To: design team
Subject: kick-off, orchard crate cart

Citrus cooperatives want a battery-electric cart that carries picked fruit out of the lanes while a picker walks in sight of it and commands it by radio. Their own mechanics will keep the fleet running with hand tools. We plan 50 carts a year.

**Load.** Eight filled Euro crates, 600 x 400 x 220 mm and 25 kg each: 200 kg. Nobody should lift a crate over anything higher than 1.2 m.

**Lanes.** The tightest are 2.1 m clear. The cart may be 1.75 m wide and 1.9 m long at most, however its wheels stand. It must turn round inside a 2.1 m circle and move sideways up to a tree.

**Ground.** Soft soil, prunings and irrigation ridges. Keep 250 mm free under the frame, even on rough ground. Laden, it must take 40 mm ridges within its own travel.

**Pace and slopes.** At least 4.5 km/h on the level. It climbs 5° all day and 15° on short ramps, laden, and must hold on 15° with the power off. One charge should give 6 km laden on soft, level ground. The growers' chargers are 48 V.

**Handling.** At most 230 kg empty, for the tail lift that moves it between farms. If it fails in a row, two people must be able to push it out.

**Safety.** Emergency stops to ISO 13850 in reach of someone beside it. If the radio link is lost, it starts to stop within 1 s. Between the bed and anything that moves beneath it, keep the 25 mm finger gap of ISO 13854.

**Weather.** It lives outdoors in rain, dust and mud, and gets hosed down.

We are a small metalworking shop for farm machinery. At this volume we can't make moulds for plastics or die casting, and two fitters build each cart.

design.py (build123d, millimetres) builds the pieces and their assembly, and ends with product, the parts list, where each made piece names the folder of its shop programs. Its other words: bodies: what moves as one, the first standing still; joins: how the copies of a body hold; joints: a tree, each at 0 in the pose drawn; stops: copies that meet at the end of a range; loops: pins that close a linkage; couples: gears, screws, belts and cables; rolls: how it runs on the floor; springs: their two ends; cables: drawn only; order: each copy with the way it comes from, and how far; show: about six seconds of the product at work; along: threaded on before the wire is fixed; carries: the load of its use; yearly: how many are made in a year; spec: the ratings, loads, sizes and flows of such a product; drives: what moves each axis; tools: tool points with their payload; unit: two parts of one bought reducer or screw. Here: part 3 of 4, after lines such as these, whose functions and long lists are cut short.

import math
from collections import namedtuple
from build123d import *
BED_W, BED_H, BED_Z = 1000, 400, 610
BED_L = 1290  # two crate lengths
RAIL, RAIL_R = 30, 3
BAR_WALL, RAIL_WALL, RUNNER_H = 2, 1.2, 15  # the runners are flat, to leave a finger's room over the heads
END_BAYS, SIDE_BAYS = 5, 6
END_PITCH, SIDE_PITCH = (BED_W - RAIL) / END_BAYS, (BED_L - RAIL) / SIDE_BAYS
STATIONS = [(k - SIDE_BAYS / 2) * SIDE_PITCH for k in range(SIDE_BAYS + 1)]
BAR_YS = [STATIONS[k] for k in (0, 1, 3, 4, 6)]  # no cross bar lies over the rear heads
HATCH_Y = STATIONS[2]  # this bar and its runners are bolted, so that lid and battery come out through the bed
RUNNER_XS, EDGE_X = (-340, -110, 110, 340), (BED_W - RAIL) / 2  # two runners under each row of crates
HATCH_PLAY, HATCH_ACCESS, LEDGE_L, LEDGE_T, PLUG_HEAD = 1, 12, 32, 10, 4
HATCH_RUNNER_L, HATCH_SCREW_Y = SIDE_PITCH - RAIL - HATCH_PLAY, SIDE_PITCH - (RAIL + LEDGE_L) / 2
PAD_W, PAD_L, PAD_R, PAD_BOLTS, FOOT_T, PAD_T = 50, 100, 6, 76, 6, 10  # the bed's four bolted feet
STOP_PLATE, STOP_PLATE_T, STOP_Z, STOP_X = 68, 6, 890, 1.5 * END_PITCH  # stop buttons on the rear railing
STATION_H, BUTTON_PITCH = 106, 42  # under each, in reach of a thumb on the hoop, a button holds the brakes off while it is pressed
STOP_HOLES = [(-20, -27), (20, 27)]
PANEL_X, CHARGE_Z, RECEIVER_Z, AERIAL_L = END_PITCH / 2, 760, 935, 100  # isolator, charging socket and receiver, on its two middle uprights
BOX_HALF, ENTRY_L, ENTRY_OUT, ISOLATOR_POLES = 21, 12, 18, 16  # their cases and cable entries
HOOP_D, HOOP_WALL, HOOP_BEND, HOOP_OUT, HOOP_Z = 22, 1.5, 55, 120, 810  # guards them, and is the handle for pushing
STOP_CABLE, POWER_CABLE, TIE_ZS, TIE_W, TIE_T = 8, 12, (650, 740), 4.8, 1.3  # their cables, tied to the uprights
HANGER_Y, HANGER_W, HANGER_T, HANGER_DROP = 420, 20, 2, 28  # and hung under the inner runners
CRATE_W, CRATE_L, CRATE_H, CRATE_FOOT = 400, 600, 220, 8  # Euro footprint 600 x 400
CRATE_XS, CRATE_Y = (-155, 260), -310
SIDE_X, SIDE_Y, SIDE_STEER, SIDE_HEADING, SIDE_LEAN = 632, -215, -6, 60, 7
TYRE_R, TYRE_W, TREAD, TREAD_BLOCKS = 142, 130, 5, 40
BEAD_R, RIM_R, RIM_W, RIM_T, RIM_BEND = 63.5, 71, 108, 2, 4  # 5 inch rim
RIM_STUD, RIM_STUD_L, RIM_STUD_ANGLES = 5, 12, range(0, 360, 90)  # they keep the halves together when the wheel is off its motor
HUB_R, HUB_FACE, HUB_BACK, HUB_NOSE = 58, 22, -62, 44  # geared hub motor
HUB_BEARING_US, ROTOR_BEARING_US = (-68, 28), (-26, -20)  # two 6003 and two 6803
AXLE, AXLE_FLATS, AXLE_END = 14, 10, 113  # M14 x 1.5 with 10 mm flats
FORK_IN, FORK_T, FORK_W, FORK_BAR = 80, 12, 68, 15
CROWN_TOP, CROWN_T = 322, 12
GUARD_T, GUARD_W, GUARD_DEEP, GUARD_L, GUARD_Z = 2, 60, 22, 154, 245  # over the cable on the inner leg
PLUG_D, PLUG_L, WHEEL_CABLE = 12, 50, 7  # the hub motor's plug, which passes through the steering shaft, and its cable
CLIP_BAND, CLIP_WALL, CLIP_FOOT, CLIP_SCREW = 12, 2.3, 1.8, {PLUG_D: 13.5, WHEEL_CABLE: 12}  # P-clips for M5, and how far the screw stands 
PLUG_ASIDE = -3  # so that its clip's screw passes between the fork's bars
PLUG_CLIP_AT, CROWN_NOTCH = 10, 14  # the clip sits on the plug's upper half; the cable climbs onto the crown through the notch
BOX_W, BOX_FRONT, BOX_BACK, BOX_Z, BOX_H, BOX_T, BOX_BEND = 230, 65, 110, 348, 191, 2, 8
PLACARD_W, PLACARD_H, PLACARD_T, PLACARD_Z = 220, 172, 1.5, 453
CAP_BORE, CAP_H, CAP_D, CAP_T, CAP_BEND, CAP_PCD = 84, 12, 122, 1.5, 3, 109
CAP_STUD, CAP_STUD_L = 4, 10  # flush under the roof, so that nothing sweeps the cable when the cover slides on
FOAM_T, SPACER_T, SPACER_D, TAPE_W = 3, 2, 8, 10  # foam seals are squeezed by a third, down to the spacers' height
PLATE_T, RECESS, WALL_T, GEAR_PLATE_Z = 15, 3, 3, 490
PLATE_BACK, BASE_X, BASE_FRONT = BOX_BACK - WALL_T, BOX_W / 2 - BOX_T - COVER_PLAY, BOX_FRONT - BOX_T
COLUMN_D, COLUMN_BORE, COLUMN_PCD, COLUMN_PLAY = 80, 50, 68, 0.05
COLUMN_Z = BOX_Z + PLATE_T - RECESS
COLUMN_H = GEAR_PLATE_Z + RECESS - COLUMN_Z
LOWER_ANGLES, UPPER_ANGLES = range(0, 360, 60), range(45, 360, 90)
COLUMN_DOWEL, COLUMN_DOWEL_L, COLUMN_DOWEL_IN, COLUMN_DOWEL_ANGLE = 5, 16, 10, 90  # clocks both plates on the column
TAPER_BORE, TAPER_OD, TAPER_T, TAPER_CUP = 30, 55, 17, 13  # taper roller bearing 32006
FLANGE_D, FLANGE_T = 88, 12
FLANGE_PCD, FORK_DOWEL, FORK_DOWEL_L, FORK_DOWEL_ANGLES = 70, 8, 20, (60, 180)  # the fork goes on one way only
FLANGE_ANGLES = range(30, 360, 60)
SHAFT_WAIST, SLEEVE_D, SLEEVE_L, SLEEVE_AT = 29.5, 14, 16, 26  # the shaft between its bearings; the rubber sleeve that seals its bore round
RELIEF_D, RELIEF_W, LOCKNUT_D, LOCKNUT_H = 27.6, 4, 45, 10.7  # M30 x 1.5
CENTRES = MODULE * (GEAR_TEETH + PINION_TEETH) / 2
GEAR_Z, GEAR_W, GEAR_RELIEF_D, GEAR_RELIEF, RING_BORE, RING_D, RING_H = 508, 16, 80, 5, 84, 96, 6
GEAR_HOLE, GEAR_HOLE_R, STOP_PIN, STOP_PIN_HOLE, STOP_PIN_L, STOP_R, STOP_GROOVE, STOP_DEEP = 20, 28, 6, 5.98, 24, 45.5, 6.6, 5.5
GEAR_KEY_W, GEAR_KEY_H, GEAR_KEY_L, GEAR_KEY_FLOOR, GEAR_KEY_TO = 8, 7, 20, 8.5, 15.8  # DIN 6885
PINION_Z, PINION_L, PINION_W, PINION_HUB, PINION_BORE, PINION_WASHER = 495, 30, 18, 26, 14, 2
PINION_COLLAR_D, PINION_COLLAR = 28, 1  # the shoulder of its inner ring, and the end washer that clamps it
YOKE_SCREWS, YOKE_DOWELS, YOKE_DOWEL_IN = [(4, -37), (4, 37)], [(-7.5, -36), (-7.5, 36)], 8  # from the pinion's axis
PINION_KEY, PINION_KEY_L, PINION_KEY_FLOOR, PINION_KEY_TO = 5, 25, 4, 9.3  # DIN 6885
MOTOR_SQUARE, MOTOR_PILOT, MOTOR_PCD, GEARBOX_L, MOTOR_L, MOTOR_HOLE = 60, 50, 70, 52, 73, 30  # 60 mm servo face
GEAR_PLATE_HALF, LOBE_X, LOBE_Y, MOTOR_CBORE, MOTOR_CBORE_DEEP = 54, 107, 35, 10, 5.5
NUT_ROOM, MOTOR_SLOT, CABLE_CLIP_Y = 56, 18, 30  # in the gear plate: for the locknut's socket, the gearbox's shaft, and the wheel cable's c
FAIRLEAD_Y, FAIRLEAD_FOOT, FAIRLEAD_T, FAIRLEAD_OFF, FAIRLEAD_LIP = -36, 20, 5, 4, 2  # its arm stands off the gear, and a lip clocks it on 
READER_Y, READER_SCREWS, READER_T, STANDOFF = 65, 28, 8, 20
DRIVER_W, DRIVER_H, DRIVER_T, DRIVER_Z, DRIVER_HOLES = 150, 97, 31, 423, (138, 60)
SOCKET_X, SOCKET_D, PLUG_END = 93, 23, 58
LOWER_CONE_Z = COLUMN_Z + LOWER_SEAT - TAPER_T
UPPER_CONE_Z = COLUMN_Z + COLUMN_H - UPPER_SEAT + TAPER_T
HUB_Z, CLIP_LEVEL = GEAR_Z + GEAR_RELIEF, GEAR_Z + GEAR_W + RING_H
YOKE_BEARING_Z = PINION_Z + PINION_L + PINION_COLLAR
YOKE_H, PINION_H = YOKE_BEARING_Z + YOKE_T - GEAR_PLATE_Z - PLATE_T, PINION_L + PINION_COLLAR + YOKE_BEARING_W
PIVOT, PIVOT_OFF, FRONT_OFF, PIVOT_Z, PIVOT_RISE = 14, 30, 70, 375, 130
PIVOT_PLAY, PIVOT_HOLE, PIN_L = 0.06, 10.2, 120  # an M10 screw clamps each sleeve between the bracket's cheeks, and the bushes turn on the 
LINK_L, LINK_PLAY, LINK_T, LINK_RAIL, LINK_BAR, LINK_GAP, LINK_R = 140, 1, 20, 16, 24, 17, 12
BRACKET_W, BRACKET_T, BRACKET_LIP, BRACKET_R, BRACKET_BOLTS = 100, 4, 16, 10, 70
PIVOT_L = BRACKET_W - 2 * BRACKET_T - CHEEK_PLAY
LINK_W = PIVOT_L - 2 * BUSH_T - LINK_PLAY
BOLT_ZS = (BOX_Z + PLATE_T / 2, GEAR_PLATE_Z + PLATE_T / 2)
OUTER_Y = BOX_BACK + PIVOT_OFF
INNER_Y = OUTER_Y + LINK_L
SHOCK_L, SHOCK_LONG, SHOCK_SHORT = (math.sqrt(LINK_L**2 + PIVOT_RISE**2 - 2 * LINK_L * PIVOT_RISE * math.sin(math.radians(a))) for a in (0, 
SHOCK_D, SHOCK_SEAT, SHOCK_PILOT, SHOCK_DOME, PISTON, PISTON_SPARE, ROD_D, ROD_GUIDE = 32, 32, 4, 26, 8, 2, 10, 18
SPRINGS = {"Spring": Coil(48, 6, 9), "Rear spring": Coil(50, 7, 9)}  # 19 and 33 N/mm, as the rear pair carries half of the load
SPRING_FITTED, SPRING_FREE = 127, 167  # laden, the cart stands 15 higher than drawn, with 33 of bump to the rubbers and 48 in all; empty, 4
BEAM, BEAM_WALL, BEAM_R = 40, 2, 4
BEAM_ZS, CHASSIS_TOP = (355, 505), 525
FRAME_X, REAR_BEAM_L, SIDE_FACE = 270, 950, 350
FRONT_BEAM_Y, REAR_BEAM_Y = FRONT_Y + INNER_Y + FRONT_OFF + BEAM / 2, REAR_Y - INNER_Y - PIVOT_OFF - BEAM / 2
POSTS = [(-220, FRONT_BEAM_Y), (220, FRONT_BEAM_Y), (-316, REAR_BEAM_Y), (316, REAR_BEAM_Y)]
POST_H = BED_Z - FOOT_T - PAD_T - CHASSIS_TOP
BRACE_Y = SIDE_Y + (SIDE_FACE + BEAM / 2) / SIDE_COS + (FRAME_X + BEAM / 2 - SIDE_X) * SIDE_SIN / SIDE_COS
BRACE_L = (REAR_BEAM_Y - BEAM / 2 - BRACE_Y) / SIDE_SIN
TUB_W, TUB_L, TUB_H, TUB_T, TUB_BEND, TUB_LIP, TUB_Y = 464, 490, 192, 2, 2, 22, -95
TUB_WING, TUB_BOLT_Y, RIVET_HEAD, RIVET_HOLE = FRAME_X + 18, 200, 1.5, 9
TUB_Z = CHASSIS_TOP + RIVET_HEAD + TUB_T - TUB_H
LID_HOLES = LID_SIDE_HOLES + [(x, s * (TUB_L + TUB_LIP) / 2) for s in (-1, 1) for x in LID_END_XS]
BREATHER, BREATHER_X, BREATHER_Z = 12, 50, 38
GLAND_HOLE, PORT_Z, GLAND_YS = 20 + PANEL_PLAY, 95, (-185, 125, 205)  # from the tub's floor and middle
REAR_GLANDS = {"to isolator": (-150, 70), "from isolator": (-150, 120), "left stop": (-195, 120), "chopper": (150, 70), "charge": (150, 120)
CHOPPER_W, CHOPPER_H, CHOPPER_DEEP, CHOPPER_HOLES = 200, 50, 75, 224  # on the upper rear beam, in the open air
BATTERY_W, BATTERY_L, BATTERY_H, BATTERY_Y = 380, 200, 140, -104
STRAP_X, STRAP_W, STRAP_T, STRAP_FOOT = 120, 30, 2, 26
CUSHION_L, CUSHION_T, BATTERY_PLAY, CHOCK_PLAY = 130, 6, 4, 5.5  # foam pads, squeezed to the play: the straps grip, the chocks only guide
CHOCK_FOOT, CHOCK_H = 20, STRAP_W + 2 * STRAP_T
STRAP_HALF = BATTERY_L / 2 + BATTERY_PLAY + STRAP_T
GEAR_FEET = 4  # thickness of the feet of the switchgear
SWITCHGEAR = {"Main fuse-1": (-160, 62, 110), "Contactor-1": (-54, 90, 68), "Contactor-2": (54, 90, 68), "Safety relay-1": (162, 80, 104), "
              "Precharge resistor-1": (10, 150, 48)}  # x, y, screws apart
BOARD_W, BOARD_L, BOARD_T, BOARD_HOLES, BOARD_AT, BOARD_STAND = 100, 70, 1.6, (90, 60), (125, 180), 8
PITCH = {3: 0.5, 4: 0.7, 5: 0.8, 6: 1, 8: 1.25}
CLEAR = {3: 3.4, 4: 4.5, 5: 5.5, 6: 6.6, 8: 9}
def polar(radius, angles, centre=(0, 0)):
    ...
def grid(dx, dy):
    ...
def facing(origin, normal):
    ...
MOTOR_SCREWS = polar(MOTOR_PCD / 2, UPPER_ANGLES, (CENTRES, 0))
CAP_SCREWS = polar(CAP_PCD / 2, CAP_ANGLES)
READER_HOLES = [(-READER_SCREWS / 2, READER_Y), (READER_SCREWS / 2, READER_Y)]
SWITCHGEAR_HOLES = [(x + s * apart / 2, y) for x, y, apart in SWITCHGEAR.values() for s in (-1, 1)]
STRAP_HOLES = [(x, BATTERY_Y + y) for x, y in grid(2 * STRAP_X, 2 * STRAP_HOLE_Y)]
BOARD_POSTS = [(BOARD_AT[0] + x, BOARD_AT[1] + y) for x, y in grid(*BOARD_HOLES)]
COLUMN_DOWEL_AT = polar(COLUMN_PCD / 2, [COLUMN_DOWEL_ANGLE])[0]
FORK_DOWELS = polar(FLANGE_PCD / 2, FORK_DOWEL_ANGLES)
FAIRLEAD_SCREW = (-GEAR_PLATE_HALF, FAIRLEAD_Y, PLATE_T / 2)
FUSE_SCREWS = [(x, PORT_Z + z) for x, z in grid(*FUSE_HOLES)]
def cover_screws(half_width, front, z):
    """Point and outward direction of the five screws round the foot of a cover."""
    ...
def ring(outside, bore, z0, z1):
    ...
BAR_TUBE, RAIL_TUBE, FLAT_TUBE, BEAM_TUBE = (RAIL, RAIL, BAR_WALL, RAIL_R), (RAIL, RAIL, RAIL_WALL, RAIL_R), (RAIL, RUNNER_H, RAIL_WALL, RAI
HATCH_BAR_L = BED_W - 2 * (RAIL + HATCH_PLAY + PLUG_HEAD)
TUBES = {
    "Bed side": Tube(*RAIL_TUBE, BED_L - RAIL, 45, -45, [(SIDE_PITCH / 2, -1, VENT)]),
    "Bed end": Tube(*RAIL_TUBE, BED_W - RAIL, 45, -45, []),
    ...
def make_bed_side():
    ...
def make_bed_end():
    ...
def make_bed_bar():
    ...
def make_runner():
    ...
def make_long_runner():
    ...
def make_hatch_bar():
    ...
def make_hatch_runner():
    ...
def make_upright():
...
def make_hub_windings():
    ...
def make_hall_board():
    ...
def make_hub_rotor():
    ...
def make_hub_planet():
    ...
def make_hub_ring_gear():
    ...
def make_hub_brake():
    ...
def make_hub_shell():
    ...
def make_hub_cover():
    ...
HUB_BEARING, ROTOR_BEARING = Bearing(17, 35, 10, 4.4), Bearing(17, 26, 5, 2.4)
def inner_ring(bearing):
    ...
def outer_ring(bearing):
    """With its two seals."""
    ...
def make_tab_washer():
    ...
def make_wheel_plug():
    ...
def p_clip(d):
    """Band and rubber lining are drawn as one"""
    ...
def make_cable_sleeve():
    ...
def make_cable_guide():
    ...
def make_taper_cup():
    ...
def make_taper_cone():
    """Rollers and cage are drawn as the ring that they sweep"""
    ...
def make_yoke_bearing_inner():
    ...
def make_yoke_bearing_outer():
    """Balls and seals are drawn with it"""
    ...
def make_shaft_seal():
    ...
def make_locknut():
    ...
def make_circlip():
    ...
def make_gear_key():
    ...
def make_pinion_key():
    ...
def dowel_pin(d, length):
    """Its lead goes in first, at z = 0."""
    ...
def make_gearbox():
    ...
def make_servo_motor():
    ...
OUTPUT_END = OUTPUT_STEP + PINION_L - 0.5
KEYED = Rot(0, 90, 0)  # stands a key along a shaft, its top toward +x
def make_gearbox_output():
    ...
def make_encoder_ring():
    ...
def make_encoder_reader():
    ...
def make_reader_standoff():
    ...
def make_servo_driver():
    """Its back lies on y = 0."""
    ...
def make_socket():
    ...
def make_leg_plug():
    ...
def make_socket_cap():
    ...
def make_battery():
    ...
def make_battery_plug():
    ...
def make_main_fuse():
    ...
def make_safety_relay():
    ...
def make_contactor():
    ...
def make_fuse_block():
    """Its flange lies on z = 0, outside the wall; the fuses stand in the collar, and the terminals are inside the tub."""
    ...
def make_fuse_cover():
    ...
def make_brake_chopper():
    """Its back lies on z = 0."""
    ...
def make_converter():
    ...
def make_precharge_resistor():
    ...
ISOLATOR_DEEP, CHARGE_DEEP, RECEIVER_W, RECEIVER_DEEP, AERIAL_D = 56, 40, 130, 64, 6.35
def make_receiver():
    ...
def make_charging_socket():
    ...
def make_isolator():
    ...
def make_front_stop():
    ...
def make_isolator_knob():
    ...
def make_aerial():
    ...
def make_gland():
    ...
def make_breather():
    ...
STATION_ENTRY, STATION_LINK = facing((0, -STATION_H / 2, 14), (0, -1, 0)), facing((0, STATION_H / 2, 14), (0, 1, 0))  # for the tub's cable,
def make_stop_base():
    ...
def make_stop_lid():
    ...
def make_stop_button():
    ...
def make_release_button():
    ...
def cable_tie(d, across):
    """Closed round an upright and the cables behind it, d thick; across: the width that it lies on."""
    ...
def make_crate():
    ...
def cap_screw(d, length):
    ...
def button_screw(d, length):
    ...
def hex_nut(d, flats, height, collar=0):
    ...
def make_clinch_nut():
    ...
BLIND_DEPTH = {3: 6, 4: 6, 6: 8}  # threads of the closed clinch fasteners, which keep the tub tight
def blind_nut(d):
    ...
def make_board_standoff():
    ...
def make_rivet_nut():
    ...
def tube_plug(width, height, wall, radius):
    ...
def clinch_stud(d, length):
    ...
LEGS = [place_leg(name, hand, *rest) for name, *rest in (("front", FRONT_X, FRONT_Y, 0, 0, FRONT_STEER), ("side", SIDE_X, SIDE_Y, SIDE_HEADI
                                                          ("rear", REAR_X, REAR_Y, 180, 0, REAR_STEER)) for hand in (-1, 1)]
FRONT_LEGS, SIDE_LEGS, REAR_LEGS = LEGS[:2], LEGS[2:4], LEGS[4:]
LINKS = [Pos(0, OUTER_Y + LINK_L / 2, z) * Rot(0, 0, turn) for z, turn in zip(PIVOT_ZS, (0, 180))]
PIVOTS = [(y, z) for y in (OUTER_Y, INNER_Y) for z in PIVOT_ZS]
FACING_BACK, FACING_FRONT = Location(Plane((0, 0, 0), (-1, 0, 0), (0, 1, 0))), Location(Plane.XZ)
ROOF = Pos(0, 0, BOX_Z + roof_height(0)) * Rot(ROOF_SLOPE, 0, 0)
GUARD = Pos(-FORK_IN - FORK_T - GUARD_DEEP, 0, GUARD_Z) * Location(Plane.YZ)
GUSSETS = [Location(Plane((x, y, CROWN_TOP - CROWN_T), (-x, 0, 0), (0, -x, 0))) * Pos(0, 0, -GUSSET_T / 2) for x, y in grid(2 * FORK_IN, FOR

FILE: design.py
CABLE_CLIP = Location(Plane((-GEAR_PLATE_HALF, CABLE_CLIP_Y, GEAR_PLATE_Z + PLATE_T / 2), (0, 1, 0), (-1, 0, 0)))
TUB = Pos(0, TUB_Y, TUB_Z)
BATTERY = TUB * Pos(0, BATTERY_Y, TUB_T)
STRAPS, CHOCKS = [BATTERY * Pos(s * STRAP_X, 0) for s in (-1, 1)], [BATTERY * Rot(0, 0, a) * Pos(BATTERY_W / 2 + CHOCK_PLAY, 0) for a in (180, 0)]
ON_STRAP = [Pos(0, 0, STRAP_H - STRAP_T - CUSHION_T), *[Pos(0, s * (STRAP_HALF - STRAP_T), BATTERY_H / 2) * Rot(s * 90, 0, 0) for s in (-1, 1)]]
CUSHIONS = [strap * place for strap in STRAPS for place in ON_STRAP] + [chock * Pos(0, 0, CHOCK_H - STRAP_W / 2) * Rot(0, -90, 0) for chock in CHOCKS]
RAIL_ZS = (BED_Z + RAIL / 2, BED_Z + BED_H - RAIL / 2)
RUNNER_Z, FLOOR_XS = BED_Z + RAIL - RUNNER_H / 2, (-EDGE_X, *RUNNER_XS, EDGE_X)
RUNNERS = [(x, STATIONS[k] + SIDE_PITCH / 2) for k in (0, 3) for x in FLOOR_XS]
LONG_RUNNERS = [(-EDGE_X, HATCH_Y), (EDGE_X, HATCH_Y)] + [(x, STATIONS[5]) for x in FLOOR_XS]
HATCH_RUNNERS = [(x, HATCH_Y + s * (RAIL + HATCH_RUNNER_L) / 2) for s in (-1, 1) for x in RUNNER_XS]
LEDGES = [(x, HATCH_Y + s * HATCH_SCREW_Y) for x in RUNNER_XS for s in (-1, 1)]
HANGER_XS, HANGER_Z = RUNNER_XS[1:3], RUNNER_Z - RUNNER_H / 2 - HANGER_DROP
UPRIGHTS = [(k * END_PITCH - EDGE_X, y) for y in (STATIONS[0], STATIONS[-1]) for k in range(END_BAYS + 1)] + [(s * EDGE_X, y) for s in (-1, 1) for y in STATIONS[1:-1]]
PLATES = [(-STOP_X, STOP_Z), (STOP_X, STOP_Z), (-PANEL_X, STOP_Z), (PANEL_X, CHARGE_Z), (PANEL_X, RECEIVER_Z)]
*STOPS, ISOLATOR_AT, CHARGE_AT, RECEIVER_AT = ON_RAILING = [Pos(x, BED_L / 2 + STOP_PLATE_T, z) * FACING_BACK for x, z in PLATES]
FRONT_STOPS = [Location(Plane((s * (BED_W / 2 + STOP_PLATE_T), STATIONS[0], STOP_Z), (0, 0, s), (s, 0, 0))) for s in (-1, 1)]  # on the front corners, facing sideways, their cable entries to the rear
TIES = {"Cable tie": [(s * STOP_X, z) for s in (-1, 1) for z in TIE_ZS], "Wide cable tie": [(-PANEL_X, z) for z in TIE_ZS] + [(PANEL_X, TIE_ZS[0])]}
RAIL_TIES = [(s, STATIONS[k] + SIDE_PITCH / 3) for s in (-1, 1) for k in (1, 3, 5)]  # side and y; they hold the front stops' cables on the top rail, clear of its vents
CHOPPER_AT = Pos(0, REAR_BEAM_Y + BEAM / 2 + RIVET_HEAD, BEAM_ZS[1]) * FACING_BACK
TUB_GLANDS = [facing((s * TUB_W / 2, TUB_Y + y, TUB_Z + PORT_Z), (s, 0, 0)) for y in GLAND_YS for s in (-1, 1)]


def rear_port(x, z, out=0):
    return Pos(x, TUB_Y + TUB_L / 2 + out, TUB_Z + z) * FACING_BACK


TUB_GLANDS += [rear_port(*at) for at in REAR_GLANDS.values()]
STOP_GLANDS = [stop * STATION_ENTRY for stop in STOPS]
LINK_GLANDS = [stop * STATION_LINK for stop in STOPS]
BREATHER_AT = TUB * Pos(BREATHER_X, -TUB_L / 2, BREATHER_Z) * FACING_FRONT
YOKE = Pos(CENTRES, 0, GEAR_PLATE_Z + PLATE_T)
SOCKETS = [leg.frame * facing((leg.hand * SOCKET_X, BOX_BACK, DRIVER_Z), (0, 1, 0)) for leg in LEGS]


def on_legs(frame, *places):
    """The places of a piece that every leg has, leg by leg."""
    return [getattr(leg, frame) * place for leg in LEGS for place in places or [Pos()]]


def copies(piece, places):
    return [place * piece for place in places]


def on_floor(name):
    return TUB * Pos(*SWITCHGEAR[name][:2], TUB_T)


def lengthwise(places):
    """Runners, level with the top of the bars."""
    return [Pos(x, y, RUNNER_Z) * Rot(0, 0, 90 if y >= HATCH_Y else -90) for x, y in places]


def mirrored(s):
    """Turns a tube over for the left side."""
    return Rot(90 - 90 * s, 0, 0)


if __name__ == "__main__":
    side_middle = (REAR_BEAM_Y - BEAM / 2 + FRONT_BEAM_Y) / 2
    tub_bolts = [(x, TUB_Y + y, CHASSIS_TOP) for x, y in grid(2 * FRAME_X, 2 * TUB_BOLT_Y)]
    bars = [(y, BED_W) for y in BAR_YS] + [(HATCH_Y, HATCH_BAR_L)]
    assembly = Compound(children=[
        *copies(make_front_beam(), [Pos(0, FRONT_BEAM_Y, z) for z in BEAM_ZS]),  # Front beam
        *copies(make_rear_beam(), [Pos(0, REAR_BEAM_Y, z) * Rot(turn, 0, 0) for z, turn in zip(BEAM_ZS, (0, 90))]),  # Rear beam
        *copies(make_lower_side_beam(), [Pos(s * FRAME_X, side_middle, BEAM_ZS[0]) * Rot(0, 0, 90) * mirrored(s) for s in (-1, 1)]),  # Lower side beam
        *copies(make_upper_side_beam(), [Pos(s * FRAME_X, side_middle, BEAM_ZS[1]) * Rot(0, 0, 90) * mirrored(s) for s in (-1, 1)]),  # Upper side beam
        *copies(make_brace(), [Pos(s * (FRAME_X + BEAM / 2), BRACE_Y, z) * Rot(0, 0, 90 - s * (90 - SIDE_HEADING)) * Pos(BRACE_L / 2, 0) * mirrored(s) for z in BEAM_ZS for s in (-1, 1)]),  # Brace
        *copies(make_front_bracket(), [leg.mount * Pos(0, INNER_Y + FRONT_OFF, PIVOT_Z) * FACING_FRONT for leg in FRONT_LEGS]),  # Front bracket
        *copies(make_end_bracket(), [leg.mount * Pos(0, INNER_Y + PIVOT_OFF, PIVOT_Z) * FACING_FRONT for leg in REAR_LEGS]),  # End bracket
        *copies(make_side_bracket(), [leg.mount * Pos(0, SIDE_FACE, PIVOT_Z) * FACING_FRONT for leg in SIDE_LEGS]),  # Side bracket
        *copies(make_post(), [Pos(x, y, CHASSIS_TOP + POST_H / 2) * Rot(0, -90, 0) for x, y in POSTS]),  # Post
        *copies(make_post_pad(), [Pos(x, y, CHASSIS_TOP + POST_H) for x, y in POSTS]),  # Post pad
        *copies(tube_plug(*BEAM_TUBE), [Pos(s * REAR_BEAM_L / 2, REAR_BEAM_Y, z) * Rot(0, s * 90, 0) for z in BEAM_ZS for s in (-1, 1)]),  # Tube plug
        *copies(make_rivet_nut(), [Pos(*p) for p in tub_bolts] + [CHOPPER_AT * Pos(s * CHOPPER_HOLES / 2, 0, -RIVET_HEAD) for s in (-1, 1)]),  # Rivet nut
        CHOPPER_AT * make_brake_chopper(),  # Brake chopper-1
        *copies(button_screw(6, 20), [CHOPPER_AT * Pos(s * CHOPPER_HOLES / 2, 0, TUB_T) for s in (-1, 1)]),  # Chopper screw
        *copies(make_bed_side(), [Pos(s * EDGE_X, 0, RAIL_ZS[1]) * Rot(0, 0, s * 90) for s in (-1, 1)]),  # Bed side
        *copies(make_bed_end(), [Pos(0, s * STATIONS[-1], RAIL_ZS[1]) * Rot(0, 0, 90 + s * 90) for s in (-1, 1)]),  # Bed end
        *copies(make_bed_bar(), [Pos(0, y, RAIL_ZS[0]) for y in BAR_YS]),  # Bed bar
        *copies(make_runner(), lengthwise(RUNNERS)),  # Runner
        *copies(make_long_runner(), lengthwise(LONG_RUNNERS)),  # Long runner
        *copies(make_cable_hanger(), [Pos(x, HANGER_Y, HANGER_Z - HANGER_T) for x in HANGER_XS]),  # Cable hanger
        *copies(make_ledge(), [place * Pos(0, 0, -RUNNER_H / 2 - LEDGE_T) for place in lengthwise(LEDGES)]),  # Ledge
        Pos(0, HATCH_Y, RAIL_ZS[0]) * make_hatch_bar(),  # Hatch bar-1
        *copies(make_hatch_runner(), lengthwise(HATCH_RUNNERS)),  # Hatch runner
        *copies(button_screw(6, 10), [place * Pos(0, 0, RAIL_WALL - RUNNER_H / 2) for place in lengthwise(LEDGES)]),  # Hatch screw
        *copies(tube_plug(*BAR_TUBE), [Pos(s * length / 2, y, RAIL_ZS[0]) * Rot(0, s * 90, 0) for y, length in bars for s in (-1, 1)]),  # Bar plug
        *copies(make_upright(), [Pos(x, y, BED_Z + BED_H / 2) * Rot(0, 0, 90) * Rot(0, -90, 0) for x, y in UPRIGHTS]),  # Upright
        *copies(make_bed_foot(), [Pos(x, y, BED_Z - FOOT_T) for x, y in POSTS]),  # Bed foot
        *copies(make_stop_plate(), [place * Pos(0, 0, -STOP_PLATE_T) for place in ON_RAILING + FRONT_STOPS]),  # Stop plate
        Pos(0, BED_L / 2, HOOP_Z) * make_hoop(),  # Hoop-1
        *copies(cap_screw(8, 16), [Pos(x, y + s * PAD_BOLTS / 2, BED_Z) for x, y in POSTS for s in (-1, 1)]),  # Bed screw
        *copies(make_stop_base(), STOPS),  # Stop base
        *copies(make_stop_lid(), STOPS),  # Stop lid
        *copies(make_stop_button(), [stop * Pos(0, BUTTON_PITCH / 2) for stop in STOPS]),  # Stop button
        *copies(make_release_button(), [stop * Pos(0, -BUTTON_PITCH / 2) for stop in STOPS]),  # Release button
        *copies(cap_screw(4, 8), [stop * Pos(*p, 2.5) for stop in STOPS for p in STOP_HOLES]),  # Stop screw
        *copies(make_front_stop(), FRONT_STOPS),  # Front stop
        *copies(make_stop_button(), FRONT_STOPS),  # Front stop button
        ISOLATOR_AT * make_isolator(),  # Isolator-1
        ISOLATOR_AT * make_isolator_knob(),  # Isolator knob-1

        CHARGE_AT * make_charging_socket(),  # Charging socket-1
        CHARGE_AT * Pos(0, 0, CHARGE_DEEP) * make_socket_cap(),  # Charging cap-1
        RECEIVER_AT * make_receiver(),  # Receiver-1
        RECEIVER_AT * facing((0, BOX_HALF, ENTRY_OUT), (0, 1, 0)) * make_aerial(),  # Aerial-1
        *copies(cap_screw(4, 10), [place * Pos(*p, GEAR_FEET) for place in (ISOLATOR_AT, CHARGE_AT, RECEIVER_AT, *FRONT_STOPS) for p in STOP_HOLES]),  # Box screw
        *copies(cable_tie(STOP_CABLE, 6), [Pos(x, STATIONS[-1], z) for x, z in TIES["Cable tie"]] + [Location(Plane((s * EDGE_X, y, RAIL_ZS[1]), (0, 0, -1), (0, -s, 0))) for s, y in RAIL_TIES]),  # Cable tie
        *copies(cable_tie(POWER_CABLE, 20), [Pos(x, STATIONS[-1], z) for x, z in TIES["Wide cable tie"]]),  # Wide cable tie
        *copies(make_crate(), [Pos(x, CRATE_Y, BED_Z + RAIL + k * CRATE_H) for k in (0, 1) for x in CRATE_XS]),  # Crate
        TUB * make_tray(),  # Tray-1
        TUB * Pos(0, TUB_T - TUB_L / 2, TUB_T) * FACING_FRONT * make_front_wall(),  # Front wall-1
        TUB * Pos(0, TUB_L / 2 - TUB_T, TUB_T) * FACING_BACK * make_rear_wall(),  # Rear wall-1
        TUB * Pos(0, 0, TUB_H + SPACER_T - FOAM_T) * make_gasket(),  # Gasket-1
        TUB * Pos(0, 0, TUB_H + SPACER_T) * make_lid(),  # Lid-1
        *copies(make_clinch_nut(), [TUB * facing((*p, TUB_H - TUB_T), (0, 0, -1)) for p in LID_HOLES]),  # Lid nut
        *copies(button_screw(5, 8), [TUB * Pos(*p, TUB_H + SPACER_T + TUB_T) for p in LID_HOLES]),  # Lid screw
        *copies(ring(SPACER_D, 5.3, 0, SPACER_T), on_legs("frame", *[ROOF * Pos(*p, BOX_T) for p in CAP_SCREWS]) + [TUB * Pos(*p, TUB_H) for p in LID_HOLES]),  # Spacer
        *copies(button_screw(6, 20), [Pos(*p) * Pos(0, 0, RIVET_HEAD + TUB_T) for p in tub_bolts]),  # Tub screw
        BATTERY * make_battery(),  # Battery-1
        BATTERY * Pos(0, 0, BATTERY_H) * make_battery_plug(),  # Battery plug-1
        *copies(make_battery_chock(), CHOCKS),  # Battery chock
        *copies(make_battery_strap(), STRAPS),  # Battery strap
        *copies(make_battery_pad(), CUSHIONS),  # Battery pad
        *copies(blind_nut(6), [TUB * facing((*p, 0), (0, 0, -1)) for p in STRAP_HOLES]),  # Strap nut
        *copies(button_screw(6, 10), [TUB * Pos(*p, TUB_T + STRAP_T) for p in STRAP_HOLES]),  # Strap screw
        on_floor("Main fuse-1") * make_main_fuse(),  # Main fuse-1
        *copies(make_contactor(), [on_floor("Contactor-1"), on_floor("Contactor-2")]),  # Contactor
        on_floor("Safety relay-1") * make_safety_relay(),  # Safety relay-1
        on_floor("Converter-1") * make_converter(),  # Converter-1
        on_floor("Precharge resistor-1") * make_precharge_resistor(),  # Precharge resistor-1
        rear_port(0, PORT_Z) * make_fuse_block(),  # Fuse block-1
        rear_port(0, PORT_Z) * make_fuse_cover(),  # Fuse cover-1
        *copies(blind_nut(4), [TUB * facing((*p, 0), (0, 0, -1)) for p in SWITCHGEAR_HOLES] + [rear_port(*p, -TUB_T) * Rot(180, 0, 0) for p in FUSE_SCREWS]),  # Switchgear nut
        *copies(cap_screw(4, 10), [TUB * Pos(*p, TUB_T + GEAR_FEET) for p in SWITCHGEAR_HOLES] + [rear_port(*p, GEAR_FEET) for p in FUSE_SCREWS]),  # Switchgear screw
        TUB * Pos(*BOARD_AT, BOARD_STAND) * make_controller_board(),  # Controller board-1
        *copies(make_board_standoff(), [TUB * Pos(*p) for p in BOARD_POSTS]),  # Board standoff
        *copies(cap_screw(3, 6), [TUB * Pos(*p, BOARD_STAND + BOARD_T) for p in BOARD_POSTS]),  # Board screw
        *copies(make_gland(), TUB_GLANDS + STOP_GLANDS + LINK_GLANDS),  # Gland
        *copies(hex_nut(20, 24, 3), [place * Pos(0, 0, -TUB_T - 3) for place in TUB_GLANDS]),  # Gland nut
        BREATHER_AT * make_breather(),  # Breather-1
        BREATHER_AT * Pos(0, 0, -TUB_T - 3) * hex_nut(BREATHER, 15, 3),  # Breather nut-1
        *copies(make_socket(), SOCKETS),  # Socket
        *copies(hex_nut(SOCKET_D, 27, 4), [place * Pos(0, 0, -WALL_T - 4) for place in SOCKETS]),  # Socket nut
        *copies(make_leg_plug(), SOCKETS),  # Leg plug
        *copies(make_link(), on_legs("frame", *LINKS)),  # Link
        *copies(make_bush(), on_legs("frame", *[facing((x, OUTER_Y + LINK_L / 2 + y, z), (x, 0, 0)) for z in PIVOT_ZS for x, y in grid(LINK_W, LINK_L)])),  # Bush
        *copies(make_pivot_sleeve(), on_legs("frame", *[facing((-PIVOT_L / 2, y, z), (1, 0, 0)) for y, z in PIVOTS])),  # Pivot sleeve
        *copies(cap_screw(10, PIN_L), [leg.frame * facing((leg.hand * BRACKET_W / 2, y, z), (leg.hand, 0, 0)) for leg in LEGS for y, z in PIVOTS]),  # Pivot pin
        *copies(hex_nut(10, 16, 8.4, 3), [leg.frame * facing((-leg.hand * BRACKET_W / 2, y, z), (-leg.hand, 0, 0)) for leg in LEGS for y, z in PIVOTS]),  # Pivot nut
        *copies(make_damper_body(), on_legs("shock", Pos(0, 0, SHOCK_L))),  # Damper body
        *copies(make_damper_rod(), on_legs("shock")),  # Damper rod
        *copies(make_bump_rubber(), on_legs("shock", Pos(0, 0, SHOCK_SEAT + SHOCK_PILOT))),  # Bump rubber
        *copies(make_spring(), [leg.shock * Pos(0, 0, SHOCK_SEAT) for leg in FRONT_LEGS + SIDE_LEGS]),  # Spring
        *copies(make_rear_spring(), [leg.shock * Pos(0, 0, SHOCK_SEAT) for leg in REAR_LEGS]),  # Rear spring
        *copies(make_preload_ring(), on_legs("shock", Pos(0, 0, SHOCK_SEAT + SPRING_FITTED))),  # Preload ring
        *copies(make_head_bracket(), on_legs("frame", Pos(0, BOX_BACK, PIVOT_Z) * FACING_BACK)),  # Head bracket
        *copies(cap_screw(8, 25), on_legs("frame", *[facing((x, BOX_BACK + BRACKET_T, z), (0, 1, 0)) for x, z in BRACKETS["Head bracket"].bolts])),  # Bracket screw
        *copies(make_base_plate(), on_legs("frame", Pos(0, 0, BOX_Z))),  # Base plate
        *copies(make_column(), on_legs("frame", Pos(0, 0, COLUMN_Z))),  # Column
        *copies(dowel_pin(COLUMN_DOWEL, COLUMN_DOWEL_L), on_legs("frame", facing((*COLUMN_DOWEL_AT, COLUMN_Z + COLUMN_DOWEL_IN), (0, 0, -1)),
                                                                 Pos(*COLUMN_DOWEL_AT, COLUMN_Z + COLUMN_H - COLUMN_DOWEL_IN))),  # Column dowel
        *copies(make_gear_plate(), on_legs("frame", Pos(0, 0, GEAR_PLATE_Z))),  # Gear plate
        *copies(cap_screw(6, 25), on_legs("frame", *[facing((*p, BOX_Z), (0, 0, -1)) for p in polar(COLUMN_PCD / 2, LOWER_ANGLES)],
                                          *[Pos(*p, GEAR_PLATE_Z + PLATE_T) for p in polar(COLUMN_PCD / 2, UPPER_ANGLES)])),  # Column screw
        *copies(make_shaft_seal(), on_legs("frame", Pos(0, 0, BOX_Z))),  # Shaft seal
        *copies(make_taper_cup(), on_legs("frame", facing((0, 0, LOWER_CONE_Z + TAPER_T), (0, 0, -1)), Pos(0, 0, UPPER_CONE_Z - TAPER_T))),  # Bearing cup
        *copies(make_taper_cone(), on_legs("frame", facing((0, 0, LOWER_CONE_Z + TAPER_T), (0, 0, -1)), Pos(0, 0, UPPER_CONE_Z - TAPER_T))),  # Bearing cone
        *copies(make_steering_shaft(), on_legs("shaft", Pos(0, 0, CROWN_TOP))),  # Steering shaft
        *copies(dowel_pin(FORK_DOWEL, FORK_DOWEL_L), on_legs("shaft", *[facing((*p, CROWN_TOP + FLANGE_T), (0, 0, -1)) for p in FORK_DOWELS])),  # Fork dowel
        *copies(make_cable_sleeve(), on_legs("shaft", Pos(0, 0, CROWN_TOP + SLEEVE_AT))),  # Cable sleeve
        *copies(make_cable_guide(), on_legs("shaft", Pos(0, 0, CROWN_TOP + SHAFT_L))),  # Cable guide
        *copies(make_locknut(), on_legs("shaft", Pos(0, 0, UPPER_CONE_Z))),  # Locknut
        *copies(make_gear_key(), on_legs("shaft", Pos(GEAR_KEY_FLOOR, 0, CLIP_LEVEL - GEAR_KEY_L / 2) * KEYED)),  # Gear key
        *copies(make_steering_gear(), on_legs("shaft", Pos(0, 0, GEAR_Z))),  # Steering gear
        *copies(dowel_pin(STOP_PIN, STOP_PIN_L), on_legs("pin", facing((0, 0, GEAR_Z + GEAR_W), (0, 0, -1)))),  # Stop pin
        *copies(make_circlip(), on_legs("shaft", Pos(0, 0, CLIP_LEVEL) * Rot(0, 0, 180))),  # Circlip
        *copies(make_encoder_ring(), on_legs("shaft", Pos(0, 0, GEAR_Z + GEAR_W))),  # Encoder ring
        *copies(make_encoder_reader(), on_legs("frame", Pos(0, 0, GEAR_PLATE_Z + PLATE_T + STANDOFF))),  # Encoder reader
        *copies(make_reader_standoff(), on_legs("frame", *[Pos(*p, GEAR_PLATE_Z + PLATE_T) for p in READER_HOLES])),  # Reader standoff
        *copies(cap_screw(3, 14), on_legs("frame", *[Pos(*p, GEAR_PLATE_Z + PLATE_T + STANDOFF + READER_T) for p in READER_HOLES])),  # Reader screw
        *copies(make_gearbox(), on_legs("frame", Pos(CENTRES, 0, GEAR_PLATE_Z))),  # Steering gearbox
        *copies(make_servo_motor(), on_legs("frame", Pos(CENTRES, 0, GEAR_PLATE_Z))),  # Steering motor
        *copies(make_gearbox_output(), on_legs("pinion", Pos(0, 0, GEAR_PLATE_Z))),  # Gearbox output
        *copies(cap_screw(5, 20), on_legs("frame", *[Pos(*p, GEAR_PLATE_Z + PLATE_T - MOTOR_CBORE_DEEP) for p in MOTOR_SCREWS])),  # Motor screw
        *copies(make_pinion_key(), on_legs("pinion", Pos(PINION_KEY_FLOOR, 0, PINION_Z + PINION_L / 2) * KEYED)),  # Pinion key
        *copies(make_pinion(), on_legs("pinion", Pos(0, 0, PINION_Z))),  # Pinion
        *copies(make_yoke_bearing_inner(), on_legs("pinion", Pos(0, 0, YOKE_BEARING_Z))),  # Yoke bearing inner
        *copies(make_yoke_bearing_outer(), on_legs("pinion", Pos(0, 0, YOKE_BEARING_Z))),  # Yoke bearing outer
        *copies(ring(PINION_COLLAR_D, CLEAR[5], 0, PINION_WASHER), on_legs("pinion", Pos(0, 0, PINION_Z + PINION_H))),  # Pinion washer
        *copies(cap_screw(5, 20), on_legs("pinion", Pos(0, 0, PINION_Z + PINION_H + PINION_WASHER))),  # Pinion screw
        *copies(make_pinion_yoke(), on_legs("frame", YOKE)),  # Pinion yoke
        *copies(dowel_pin(COLUMN_DOWEL, COLUMN_DOWEL_L), on_legs("frame", *[YOKE * Pos(*p, -YOKE_DOWEL_IN) for p in YOKE_DOWELS])),  # Yoke dowel
        *copies(button_screw(6, 40), on_legs("frame", *[YOKE * Pos(*p, YOKE_H) for p in YOKE_SCREWS])),  # Yoke screw
        *copies(make_fairlead(), on_legs("frame", Pos(0, 0, GEAR_PLATE_Z))),  # Fairlead
        *copies(button_screw(5, 16), on_legs("frame", Pos(-FAIRLEAD_OFF - FAIRLEAD_T, 0, GEAR_PLATE_Z) * facing(FAIRLEAD_SCREW, (-1, 0, 0)))),  # Fairlead screw
        *copies(make_back_panel(), [leg.frame * Pos(0, BOX_BACK - WALL_T / 2, BOX_Z + BACK_H / 2) * (FACING_FRONT if leg.hand > 0 else FACING_BACK) * Pos(0, 0, -WALL_T / 2) for leg in LEGS]),  # Back panel
        *copies(make_servo_driver(), on_legs("frame", Pos(0, PLATE_BACK, DRIVER_Z))),  # Servo driver
        *copies(button_screw(4, 8), on_legs("frame", *[facing((x, BOX_BACK, DRIVER_Z + z), (0, 1, 0)) for x, z in grid(*DRIVER_HOLES)])),  # Driver screw
        *copies(make_cover(), on_legs("frame", Pos(0, 0, BOX_Z))),  # Cover
        *copies(make_roof(), on_legs("frame", ROOF)),  # Roof
        *copies(make_cover_tape(), on_legs("frame", Pos(0, 0, BOX_Z))),  # Cover tape
        *copies(make_name_plate(), on_legs("frame", Pos(0, -BOX_FRONT, PLACARD_Z) * FACING_FRONT)),  # Name plate
        *copies(button_screw(5, 10), on_legs("frame", *[facing(at, way) for at, way in cover_screws(BOX_W / 2, BOX_FRONT, BOLT_ZS[0])])),  # Cover screw
        *copies(clinch_stud(CAP_STUD, CAP_STUD_L), on_legs("frame", *[ROOF * Pos(*p) for p in CAP_SCREWS])),  # Cap stud
        *copies(make_cap_gasket(), on_legs("frame", ROOF * Pos(0, 0, BOX_T))),  # Cap gasket
        *copies(make_cap(), on_legs("frame", ROOF * Pos(0, 0, BOX_T + SPACER_T + CAP_H) * Rot(0, 180, 0))),  # Cap
        *copies(hex_nut(CAP_STUD, 7, 3.2), on_legs("frame", *[ROOF * Pos(*p, BOX_T + SPACER_T + CAP_T) for p in CAP_SCREWS])),  # Cap nut
        *copies(make_fork_crown(), on_legs("shaft", Pos(0, 0, CROWN_TOP - CROWN_T))),  # Fork crown
        *copies(make_fork_leg(), on_legs("fork", *[Pos(x, 0, TYRE_R) * Location(Plane.YZ) for x in (-FORK_IN - FORK_T, FORK_IN)])),  # Fork leg
        *copies(make_fork_gusset(), on_legs("fork", *GUSSETS)),  # Fork gusset
        *copies(cap_screw(8, 25), on_legs("fork", *[facing((*p, CROWN_TOP - CROWN_T), (0, 0, -1)) for p in polar(FLANGE_PCD / 2, FLANGE_ANGLES)])),  # Fork screw
        *copies(make_cable_guard(), on_legs("fork", GUARD)),  # Cable guard
        *copies(make_wheel_plug(), on_legs("fork", GUARD * Pos(PLUG_ASIDE, 0, GUARD_T + CLIP_WALL + PLUG_D / 2) * Rot(-90, 0, 0))),  # Wheel plug
        *copies(p_clip(PLUG_D), on_legs("fork", GUARD * Pos(PLUG_ASIDE, PLUG_CLIP_AT, GUARD_T))),  # Plug clip
        *copies(make_clinch_nut(), on_legs("fork", GUARD * facing((*GUARD_CLIP_SCREW, 0), (0, 0, -1)))),  # Guard nut
        *copies(button_screw(5, 6), on_legs("fork", GUARD * Pos(*GUARD_CLIP_SCREW, GUARD_T + CLIP_FOOT))),  # Plug clip screw
        *copies(p_clip(WHEEL_CABLE), on_legs("frame", CABLE_CLIP)),  # Cable clip
        *copies(button_screw(5, 10), on_legs("frame", CABLE_CLIP * Pos(CLIP_SCREW[WHEEL_CABLE], 0, CLIP_FOOT))),  # Cable clip screw
        *copies(make_tab_washer(), on_legs("hub", *[mirrored(s) * Pos(0, 0, FORK_IN + FORK_T) for s in (-1, 1)])),  # Tab washer
        *copies(hex_nut(AXLE, 21, 12.8, 4.2), on_legs("hub", *[mirrored(s) * Pos(0, 0, FORK_IN + FORK_T + 2.5) for s in (-1, 1)])),  # Axle nut
        *copies(make_hub_axle(), on_legs("hub")),  # Hub axle
        *copies(make_hub_stator(), on_legs("hub")),  # Hub stator
        *copies(make_hub_windings(), on_legs("hub")),  # Hub windings
        *copies(make_hall_board(), on_legs("hub")),  # Hall board
        *copies(make_hub_brake(), on_legs("hub")),  # Hub brake
        *copies(make_hub_rotor(), on_legs("hub")),  # Hub rotor
        *copies(make_hub_planet(), on_legs("hub", *[Pos(*p) for p in PLANET_PINS])),  # Hub planet
        *copies(make_hub_ring_gear(), on_legs("hub")),  # Hub ring gear
        *copies(make_hub_shell(), on_legs("hub")),  # Hub shell
        *copies(make_hub_cover(), on_legs("hub")),  # Hub cover
        *copies(inner_ring(HUB_BEARING), on_legs("hub", *[Pos(0, 0, u) for u in HUB_BEARING_US])),  # Hub bearing inner
        *copies(outer_ring(HUB_BEARING), on_legs("hub", *[Pos(0, 0, u) for u in HUB_BEARING_US])),  # Hub bearing outer
        *copies(inner_ring(ROTOR_BEARING), on_legs("hub", *[Pos(0, 0, u) for u in ROTOR_BEARING_US])),  # Rotor bearing inner
        *copies(outer_ring(ROTOR_BEARING), on_legs("hub", *[Pos(0, 0, u) for u in ROTOR_BEARING_US])),  # Rotor bearing outer
        *copies(make_inner_rim(), on_legs("hub", Pos(0, 0, HUB_FACE) * Rot(180, 0, 0))),  # Inner rim
        *copies(make_outer_rim(), on_legs("hub", Pos(0, 0, HUB_FACE + 2 * RIM_T))),  # Outer rim
        *copies(clinch_stud(RIM_STUD, RIM_STUD_L), on_legs("hub", *[Pos(*p, HUB_FACE) for p in RIM_STUDS])),  # Rim stud
        *copies(hex_nut(RIM_STUD, 8, 4.7, 1.5), on_legs("hub", *[Pos(*p, HUB_FACE + 2 * RIM_T) for p in RIM_STUDS])),  # Rim nut
        *copies(button_screw(6, 12), on_legs("hub", *[Pos(*p, HUB_FACE + 2 * RIM_T) for p in RIM_BOLTS])),  # Rim screw
        *copies(make_tyre(), on_legs("hub")),  # Tyre
        *copies(make_inner_tube(), on_legs("hub")),  # Inner tube
    ])


# ================= The product
BLACK, STEEL, ALUMINIUM, PLASTIC, RUBBER = "black paint", "zinc steel", "aluminium", "black plastic", "black rubber"
S235, S355, SHEET, PLATE = "mild steel S235", "structural steel S355", "aluminium 5052-H32", "aluminium 6061-T6"


def spot(place, *xyz):
    return [round(v, 3) for v in (place * Pos(*xyz)).position]


def way(place, *xyz):
    return [round(v, 6) for v in ((place * Pos(*xyz)).position - place.position).normalized()]


def thread(d, start, end, pitch=None, male=False):
    return {"male": male, "d": d, "pitch": pitch or PITCH[d], "from": list(start), "to": list(end)}


def along_z(d, z0, z1, pitch=None, male=False, at=(0, 0)):
    return thread(d, (*at, z0), (*at, z1), pitch, male)


def made(material, finish, *names, **more):
    return {name: {"folder": name.lower().replace(" ", "_"), "material": material, "finish": finish, **more} for name in names}


def bought(what, finish, grams, material="steel", **more):
    return {"bought": what, "finish": finish, "material": material, "grams": grams, **more}


HUB_MOTOR = "planetary geared hub motor 48 V 350 W, 8.3:1, steel gears, with Hall sensors and 24 V spring brake of 50 N m at the wheel"
GEAR_MOTOR = "servo gear motor 48 V 200 W with encoder and planetary gearbox 40:1"
DAMPER = "hydraulic damper, 228 between eyes of 14 x 24 x 16, stroke 62, with rebound cushion, bump rubber and threaded spring seat"
ENCODER = "absolute magnetic ring encoder 96 x 84, 5 V, SSI"
TYRE = "tyre 11 x 5.00-5, turf tread, with inner tube and rim flap"  # the flap over the rim's seam isn't drawn
TAPER = "taper roller bearing 32006, 30 x 55 x 17"
STOP_STATION = "two-button station with an M20 entry at each end, 24 V 6 A: latching emergency stop, 3 NC, and spring-return push button, 1 NO and 2 NC"
FRONT_STOP = "surface-mounted latching emergency stop with one cable entry, 3 NC, 24 V 6 A, IP66"
ISOLATOR = "surface-mounted battery isolator switch 60 V 250 A, IP66"
FUSE_BLOCK = "sealed through-panel fuse block 80 V 200 A with latched cover: six fuses of 35 A, 30 A, 30 A and 5 A, minus bar and signal terminals"
BATTERY_PACK = "LiFePO4 battery 48 V 30 Ah, 100 A (200 A for 10 s), with handles, main plug, CAN, protection board and thermistor"

PIECES = {
    **made(S235, BLACK, *TUBES, *BRACKETS, "Bed foot", "Post pad", "Ledge", "Stop plate", "Hoop", "Cable hanger", "Cable guard"),
    **made(S355, BLACK, "Fork crown", "Fork leg", "Fork gusset"),
    **made(SHEET, BLACK, "Tray", "Front wall", "Rear wall", "Battery chock", "Lid", "Back panel", "Cover", "Roof", "Cap"),
    **made(SHEET, ALUMINIUM, "Battery strap"),
    **made(SHEET, "white paint", "Name plate"),
    **made(PLATE, ALUMINIUM, "Link", "Column", "Gear plate", "Pinion yoke"),
    **made("PA12", "white plastic", "Fairlead"),
    **made(PLATE, "black anodised aluminium", "Base plate"),
    **made("alloy steel 42CrMo4", BLACK, "Steering shaft"),  # a front wheel that stops the laden cart at a kerb bends it with 800 MPa, in its hardened skin
    **made("alloy steel 42CrMo4", "steel", "Steering gear", "Pinion"),  # they run in grease
    **made("alloy steel 42CrMo4", "nickel", "Pivot sleeve"),
    **made("steel DC01", STEEL, "Inner rim", "Outer rim"),
    **made("spring steel", BLACK, *SPRINGS),
    **made("foam", RUBBER, "Gasket", "Cap gasket", "Battery pad"),  # closed-cell EPDM
    **made("FR4", "green plastic", "Controller board"),
    **{name: {"bought": size} for name, size in {
        "Bed screw": "ISO4762 M8x16", "Hatch screw": "ISO7380 M6x10", "Stop screw": "ISO4762 M4x8", "Lid nut": "CLINCH M5", "Lid screw": "ISO7380 M5x8", "Tub screw": "ISO7380 M6x20",
        "Chopper screw": "ISO7380 M6x20", "Box screw": "ISO4762 M4x10", "Pivot pin": "ISO4762 M10x120", "Rim stud": "STUD M5x12",
        "Strap screw": "ISO7380 M6x10", "Switchgear screw": "ISO4762 M4x10", "Board screw": "ISO4762 M3x6", "Pivot nut": "ISO7040 M10", "Bracket screw": "ISO4762 M8x25",
        "Column screw": "ISO4762 M6x25", "Reader screw": "ISO4762 M3x14", "Motor screw": "ISO4762 M5x20", "Pinion screw": "ISO4762 M5x20", "Cap stud": "STUD M4x10",
        "Yoke screw": "ISO7380 M6x40", "Yoke bearing inner": "BEARING 6805", "Yoke bearing outer": "BEARING 6805", "Fairlead screw": "ISO7380 M5x16",
        "Fork screw": "ISO4762 M8x25", "Guard nut": "CLINCH M5", "Plug clip screw": "ISO7380 M5x6", "Cable clip screw": "ISO7380 M5x10"}.items()},
    **{name: {"bought": size, "finish": STEEL} for name, size in {"Driver screw": "ISO7380 M4x8", "Cover screw": "ISO7380 M5x10", "Rim screw": "ISO7380 M6x12",
                                                                "Cap nut": "ISO4032 M4", "Rim nut": "ISO7040 M5", "Axle nut": "ISO10511 M14x1.5"}.items()},
    "Tube plug": bought("tube end plug for tube 40 x 40 x 1-2.5", PLASTIC, 11, "LDPE"),  # it grips by ribs, drawn smooth
    "Bar plug": bought("tube end plug for tube 30 x 30 x 1-2.5", PLASTIC, 6, "LDPE"),
    "Rivet nut": bought("blind rivet nut M6, flat head, sheet 0.5-3, steel", STEEL, 4, threads=[along_z(6, -7.5, -14)]),
    "Strap nut": bought("closed self-clinching nut M6", STEEL, 2.5, threads=[along_z(6, -0.9, BLIND_DEPTH[6])]),
    "Switchgear nut": bought("closed self-clinching nut M4", STEEL, 1.2, threads=[along_z(4, -0.9, BLIND_DEPTH[4])]),
    "Spacer": bought("spacer ring 5.3 x 8 x 2, aluminium", ALUMINIUM, 0.15, "aluminium"),
    "Cover tape": bought("self-adhesive foam sealing tape 10 x 3, EPDM", RUBBER, 3, "foam"),
    "Cable tie": bought("black weatherproof nylon cable tie, 4.8 wide", PLASTIC, 1.45, "PA6"),
    "Wide cable tie": bought("black weatherproof nylon cable tie, 4.8 wide", PLASTIC, 1.45, "PA6"),
    "Board standoff": bought("closed self-clinching standoff M3, 8 long", STEEL, 0.5, threads=[along_z(3, BOARD_STAND, BOARD_STAND - BLIND_DEPTH[3])]),
    "Stop base": bought(STOP_STATION, PLASTIC, 58, "PC", threads=[thread(20, spot(at, 0, 0, 0), spot(at, 0, 0, -2.5), 1.5) for at in (STATION_ENTRY, STATION_LINK)]),
    "Stop lid": bought(STOP_STATION, "yellow plastic", 130, "PC"),
    "Stop button": bought(STOP_STATION, "red plastic", 35, "PC"),
    "Release button": bought(STOP_STATION, PLASTIC, 18, "PC"),
    "Front stop": bought(FRONT_STOP, "yellow plastic", 150, "PC"),
    "Front stop button": bought(FRONT_STOP, "red plastic", 35, "PC"),
    "Crate": bought("vented stacking crate 600 x 400 x 220", "#2f4fe0 plastic", 1700, "HDPE", prop=True),
    "Battery": bought(BATTERY_PACK, "dark grey plastic", 14000, "ABS"),
    "Battery plug": bought("keyed battery plug 2 x 200 A with two signal poles, touch-proof", "grey plastic", 150, "PC"),
    "Main fuse": bought("bolt-down fuse 80 V 200 A in its covered holder", PLASTIC, 160, "PA6"),
    "Contactor": bought("contactor 80 V 200 A with mirror contact, coil 24 V", PLASTIC, 430, "PA6"),
    "Safety relay": bought("two-channel safety relay 24 V with cross-short and feedback monitoring, two outputs of 6 A", "yellow plastic", 190, "PC"),
    "Fuse block": bought(FUSE_BLOCK, PLASTIC, 480, "PA6"),
    "Fuse cover": bought(FUSE_BLOCK, PLASTIC, 55, "PC"),
    "Brake chopper": bought("brake chopper 57 V with guarded resistor, 500 W (1500 W for a minute), thermal cut-out, IP65", "black anodised aluminium", 1200, "aluminium"),
    "Converter": bought("DC converter 48 to 24 V 120 W", ALUMINIUM, 290, "aluminium"),
    "Precharge resistor": bought("resistor 100 ohm 25 W, aluminium clad", ALUMINIUM, 16, "aluminium"),
    "Receiver": bought("safety radio control receiver 2.4 GHz 24 V with telemetry and two monitored stop relays, PL d, in an IP67 case", PLASTIC, 300, "ABS",
                       threads=[thread(AERIAL_D, (0, BOX_HALF, ENTRY_OUT), (0, BOX_HALF + 8, ENTRY_OUT), 0.7, True)]),
    "Aerial": bought("whip aerial 2.4 GHz, SMA", PLASTIC, 12, "TPU", threads=[along_z(AERIAL_D, 0, 8, 0.7)]),
    "Isolator": bought(ISOLATOR, PLASTIC, 270, "PA6"),
    "Isolator knob": bought(ISOLATOR, "red plastic", 15, "PA6"),
    "Charging socket": bought("keyed hybrid surface socket M23, 2 x 50 A and 4 pilot poles, IP68", PLASTIC, 90, "PA6", threads=[along_z(SOCKET_D + 2, CHARGE_DEEP + 5, CHARGE_DEEP + 14, 1.5, True)]),
    # Fuse block, breather, glands and sockets seal on the wall with their own rubber rings, which aren't drawn
    "Breather": bought("pressure vent plug M12 x 1.5 with membrane, IP68", "stainless steel", 14, "stainless steel 304", threads=[along_z(BREATHER, 0, -10, 1.5, True)]),
    "Breather nut": bought("gland locknut M12 x 1.5", "nickel", 2, "brass", threads=[along_z(BREATHER, 0, 3, 1.5)]),

    "Gland": bought("cable gland M20 x 1.5, cable 7 to 13 mm, nylon, IP68", PLASTIC, 13, "PA6", threads=[along_z(20, 0, -8, 1.5, True)]),
    "Gland nut": bought("gland locknut M20 x 1.5", "nickel", 5, "brass", threads=[along_z(20, 0, 3, 1.5)]),
    "Socket": bought("keyed hybrid panel socket M23, 2 x 50 A and 6 signal poles, IP68", PLASTIC, 24, "PA6", threads=[along_z(SOCKET_D, 0, -16, 1, True), along_z(SOCKET_D + 2, 5, 14, 1.5, True)]),
    "Socket nut": bought("panel nut M23 x 1", PLASTIC, 2, "PA6", threads=[along_z(SOCKET_D, 0, 4, 1)]),
    "Leg plug": bought("keyed hybrid cable plug M23, 2 x 50 A and 6 signal poles, IP68", PLASTIC, 38, "PA6", threads=[along_z(SOCKET_D + 2, 5, 14, 1.5)]),
    "Charging cap": bought("bridging cap for a hybrid socket M23, pilot poles linked in two pairs, IP68", PLASTIC, 9, "PA6", threads=[along_z(SOCKET_D + 2, 5, 14, 1.5)]),
    "Bush": bought("flanged plain bush 14 x 16 x 12, flange 22, plastic", "dark grey plastic", 1.08, "PA6-GF30"),
    "Damper body": bought(DAMPER, "black anodised aluminium", 210, "aluminium", threads=[along_z(SHOCK_D, -22, -70, 1.5, True)]),
    "Damper rod": bought(DAMPER, "chrome", 145),
    "Bump rubber": bought(DAMPER, RUBBER, 12, "rubber"),
    "Preload ring": bought("self-locking spring seat ring M32 x 1.5 for a damper", "black anodised aluminium", 21, "aluminium", threads=[along_z(SHOCK_D, 0, 7, 1.5)]),
    "Shaft seal": bought("rotary shaft seal 35 x 52 x 7, type AS, nbr", RUBBER, 17.9, "rubber NBR"),
    "Bearing cup": bought(TAPER, "ground steel", 56, "bearing steel 100Cr6"),
    "Bearing cone": bought(TAPER, "ground steel", 114, "bearing steel 100Cr6"),
    "Locknut": bought("self-locking shaft nut GUK M30 x 1.5", STEEL, 55, threads=[along_z(TAPER_BORE, 0, LOCKNUT_H, 1.5)]),
    "Gear key": bought("square-ended parallel key DIN6885 B 8 x 7 x 20, steel C45", "steel", 8.79, "steel C45"),
    "Pinion key": bought("parallel key DIN6885 A 5 x 5 x 25, steel C45", "steel", 4.7, "steel C45"),
    "Stop pin": bought("hardened dowel pin 6 m6 x 24, steel, ISO 8734", "ground steel", 5.33, "hardened steel, 60 HRC"),
    "Fork dowel": bought("hardened dowel pin 8 m6 x 20, steel, ISO 8734", "ground steel", 7.89, "hardened steel, 60 HRC"),
    **{name: bought("hardened dowel pin 5 m6 x 16, steel, ISO 8734", "ground steel", 2.47, "hardened steel, 60 HRC") for name in ("Column dowel", "Yoke dowel")},
    "Cable sleeve": bought("slit rubber sealing sleeve for a 7 mm cable in a 13 mm bore", RUBBER, 2, "rubber EPDM"),
    "Cable guide": bought("slit nylon edge bush for a 13 mm bore", "white plastic", 0.3, "PA6"),
    "Circlip": bought("shaft circlip DIN 471 25 x 1.2, groove 23.9 x 1.3", "blackened steel", 2, "spring steel", flexible=True),
    "Encoder ring": bought(ENCODER + ", magnet ring", "dark grey plastic", 60),
    "Encoder reader": bought(ENCODER + ", read head", ALUMINIUM, 18, "aluminium"),
    "Reader standoff": bought("hexagon standoff M3 x 20, male and female, brass", "nickel", 4, "brass", threads=[along_z(3, 0, -6, male=True), along_z(3, STANDOFF, STANDOFF - 8)]),
    "Steering gearbox": bought(GEAR_MOTOR, ALUMINIUM, 950, threads=[along_z(5, 0, -12, at=p) for p in polar(MOTOR_PCD / 2, UPPER_ANGLES)]),
    "Steering motor": bought(GEAR_MOTOR, BLACK, 850),
    "Gearbox output": bought(GEAR_MOTOR, "ground steel", 120, threads=[along_z(5, OUTPUT_END, OUTPUT_END - 13)]),
    "Pinion washer": bought("shaft end washer 5.5 x 28 x 2, zinc steel", STEEL, 9.3),
    "Servo driver": bought("servo driver, two channels, 48 V 2 x 15 A (30 A peak), CAN, with brake output and brake release input", "black anodised aluminium", 550, "aluminium",
                           threads=[thread(4, (x, 0, z), (x, -8, z)) for x, z in grid(*DRIVER_HOLES)]),
    "Plug clip": bought("rubber-lined steel P-clip for 12 mm, one M5 screw", RUBBER, 7.2),
    "Cable clip": bought("rubber-lined steel P-clip for 7 mm, one M5 screw", RUBBER, 5.5),
    "Wheel plug": bought("keyed in-line motor plug, 3 x 25 A and 8 signal poles, 12 mm, IP67", PLASTIC, 18, "PVC"),
    "Tab washer": bought("anti-rotation tab washer for a 14 mm axle with 10 mm flats", STEEL, 10),
    "Hub axle": bought(HUB_MOTOR, "blackened steel", 630, threads=[along_z(AXLE, s * (FORK_IN + FORK_T), s * AXLE_END, 1.5, True) for s in (-1, 1)]),
    "Hub stator": bought(HUB_MOTOR, "steel", 310),
    "Hub windings": bought(HUB_MOTOR, "copper", 290, "copper"),
    "Hall board": bought(HUB_MOTOR, "green plastic", 6, "FR4"),
    "Hub brake": bought(HUB_MOTOR, STEEL, 420),
    "Hub rotor": bought(HUB_MOTOR, "steel", 590),
    "Hub planet": bought(HUB_MOTOR, "steel", 86, "case-hardening steel 16MnCr5"),
    "Hub ring gear": bought(HUB_MOTOR, "steel", 285),
    "Hub shell": bought(HUB_MOTOR, ALUMINIUM, 480, "aluminium", threads=[along_z(6, HUB_FACE, HUB_FACE - 9, at=p) for p in RIM_BOLTS]),
    "Hub cover": bought(HUB_MOTOR, ALUMINIUM, 150, "aluminium"),
    "Hub bearing inner": bought(HUB_MOTOR, "ground steel", 16),
    "Hub bearing outer": bought(HUB_MOTOR, "ground steel", 23),
    "Rotor bearing inner": bought(HUB_MOTOR, "ground steel", 3.5),
    "Rotor bearing outer": bought(HUB_MOTOR, "ground steel", 4),
    "Tyre": bought(TYRE, "#2b2622 rubber", 1400, "rubber"),
    "Inner tube": bought(TYRE, RUBBER, 240, "rubber"),
}

PER_LEG = {"Link": 2, "Bush": 8, "Pivot sleeve": 4, "Pivot pin": 4, "Pivot nut": 4, "Bracket screw": 4, "Column screw": 10, "Column dowel": 2, "Bearing cup": 2, "Bearing cone": 2,
           "Reader standoff": 2, "Reader screw": 2, "Motor screw": 4, "Driver screw": 4, "Cover screw": 5, "Cap nut": 3, "Cap stud": 3, "Spacer": 3, "Fork leg": 2, "Fork screw": 6,
           "Fork gusset": 4, "Fork dowel": 2, "Tab washer": 2, "Axle nut": 2, "Hub planet": 3, "Hub bearing inner": 2, "Hub bearing outer": 2, "Rotor bearing inner": 2, "Rotor bearing outer": 2,
           "Rim screw": 4, "Rim stud": 4, "Rim nut": 4, "Yoke dowel": 2, "Yoke screw": 2}
HUB_FIXED = ("Hub axle", "Hub stator", "Hub windings", "Hall board", "Hub brake", "Hub planet", "Hub bearing inner", "Rotor bearing inner")
HUB_ROTOR = ("Hub rotor", "Rotor bearing outer")
HUB_TURNING = ("Hub ring gear", "Hub shell", "Hub cover", "Hub bearing outer")
UP, DOWN = [0, 0, 1], [0, 0, -1]


def numbered(name, *numbers):
    return [f"{name}-{n}" for n in numbers]


def first(name, count):
    return numbered(name, *range(1, count + 1))


BED_BARS, LID_NUTS = first("Bed bar", len(BAR_YS)), first("Lid nut", len(LID_HOLES))
FLOOR_NUTS = first("Strap nut", len(STRAP_HOLES)) + first("Switchgear nut", len(SWITCHGEAR_HOLES)) + first("Board standoff", len(BOARD_POSTS))
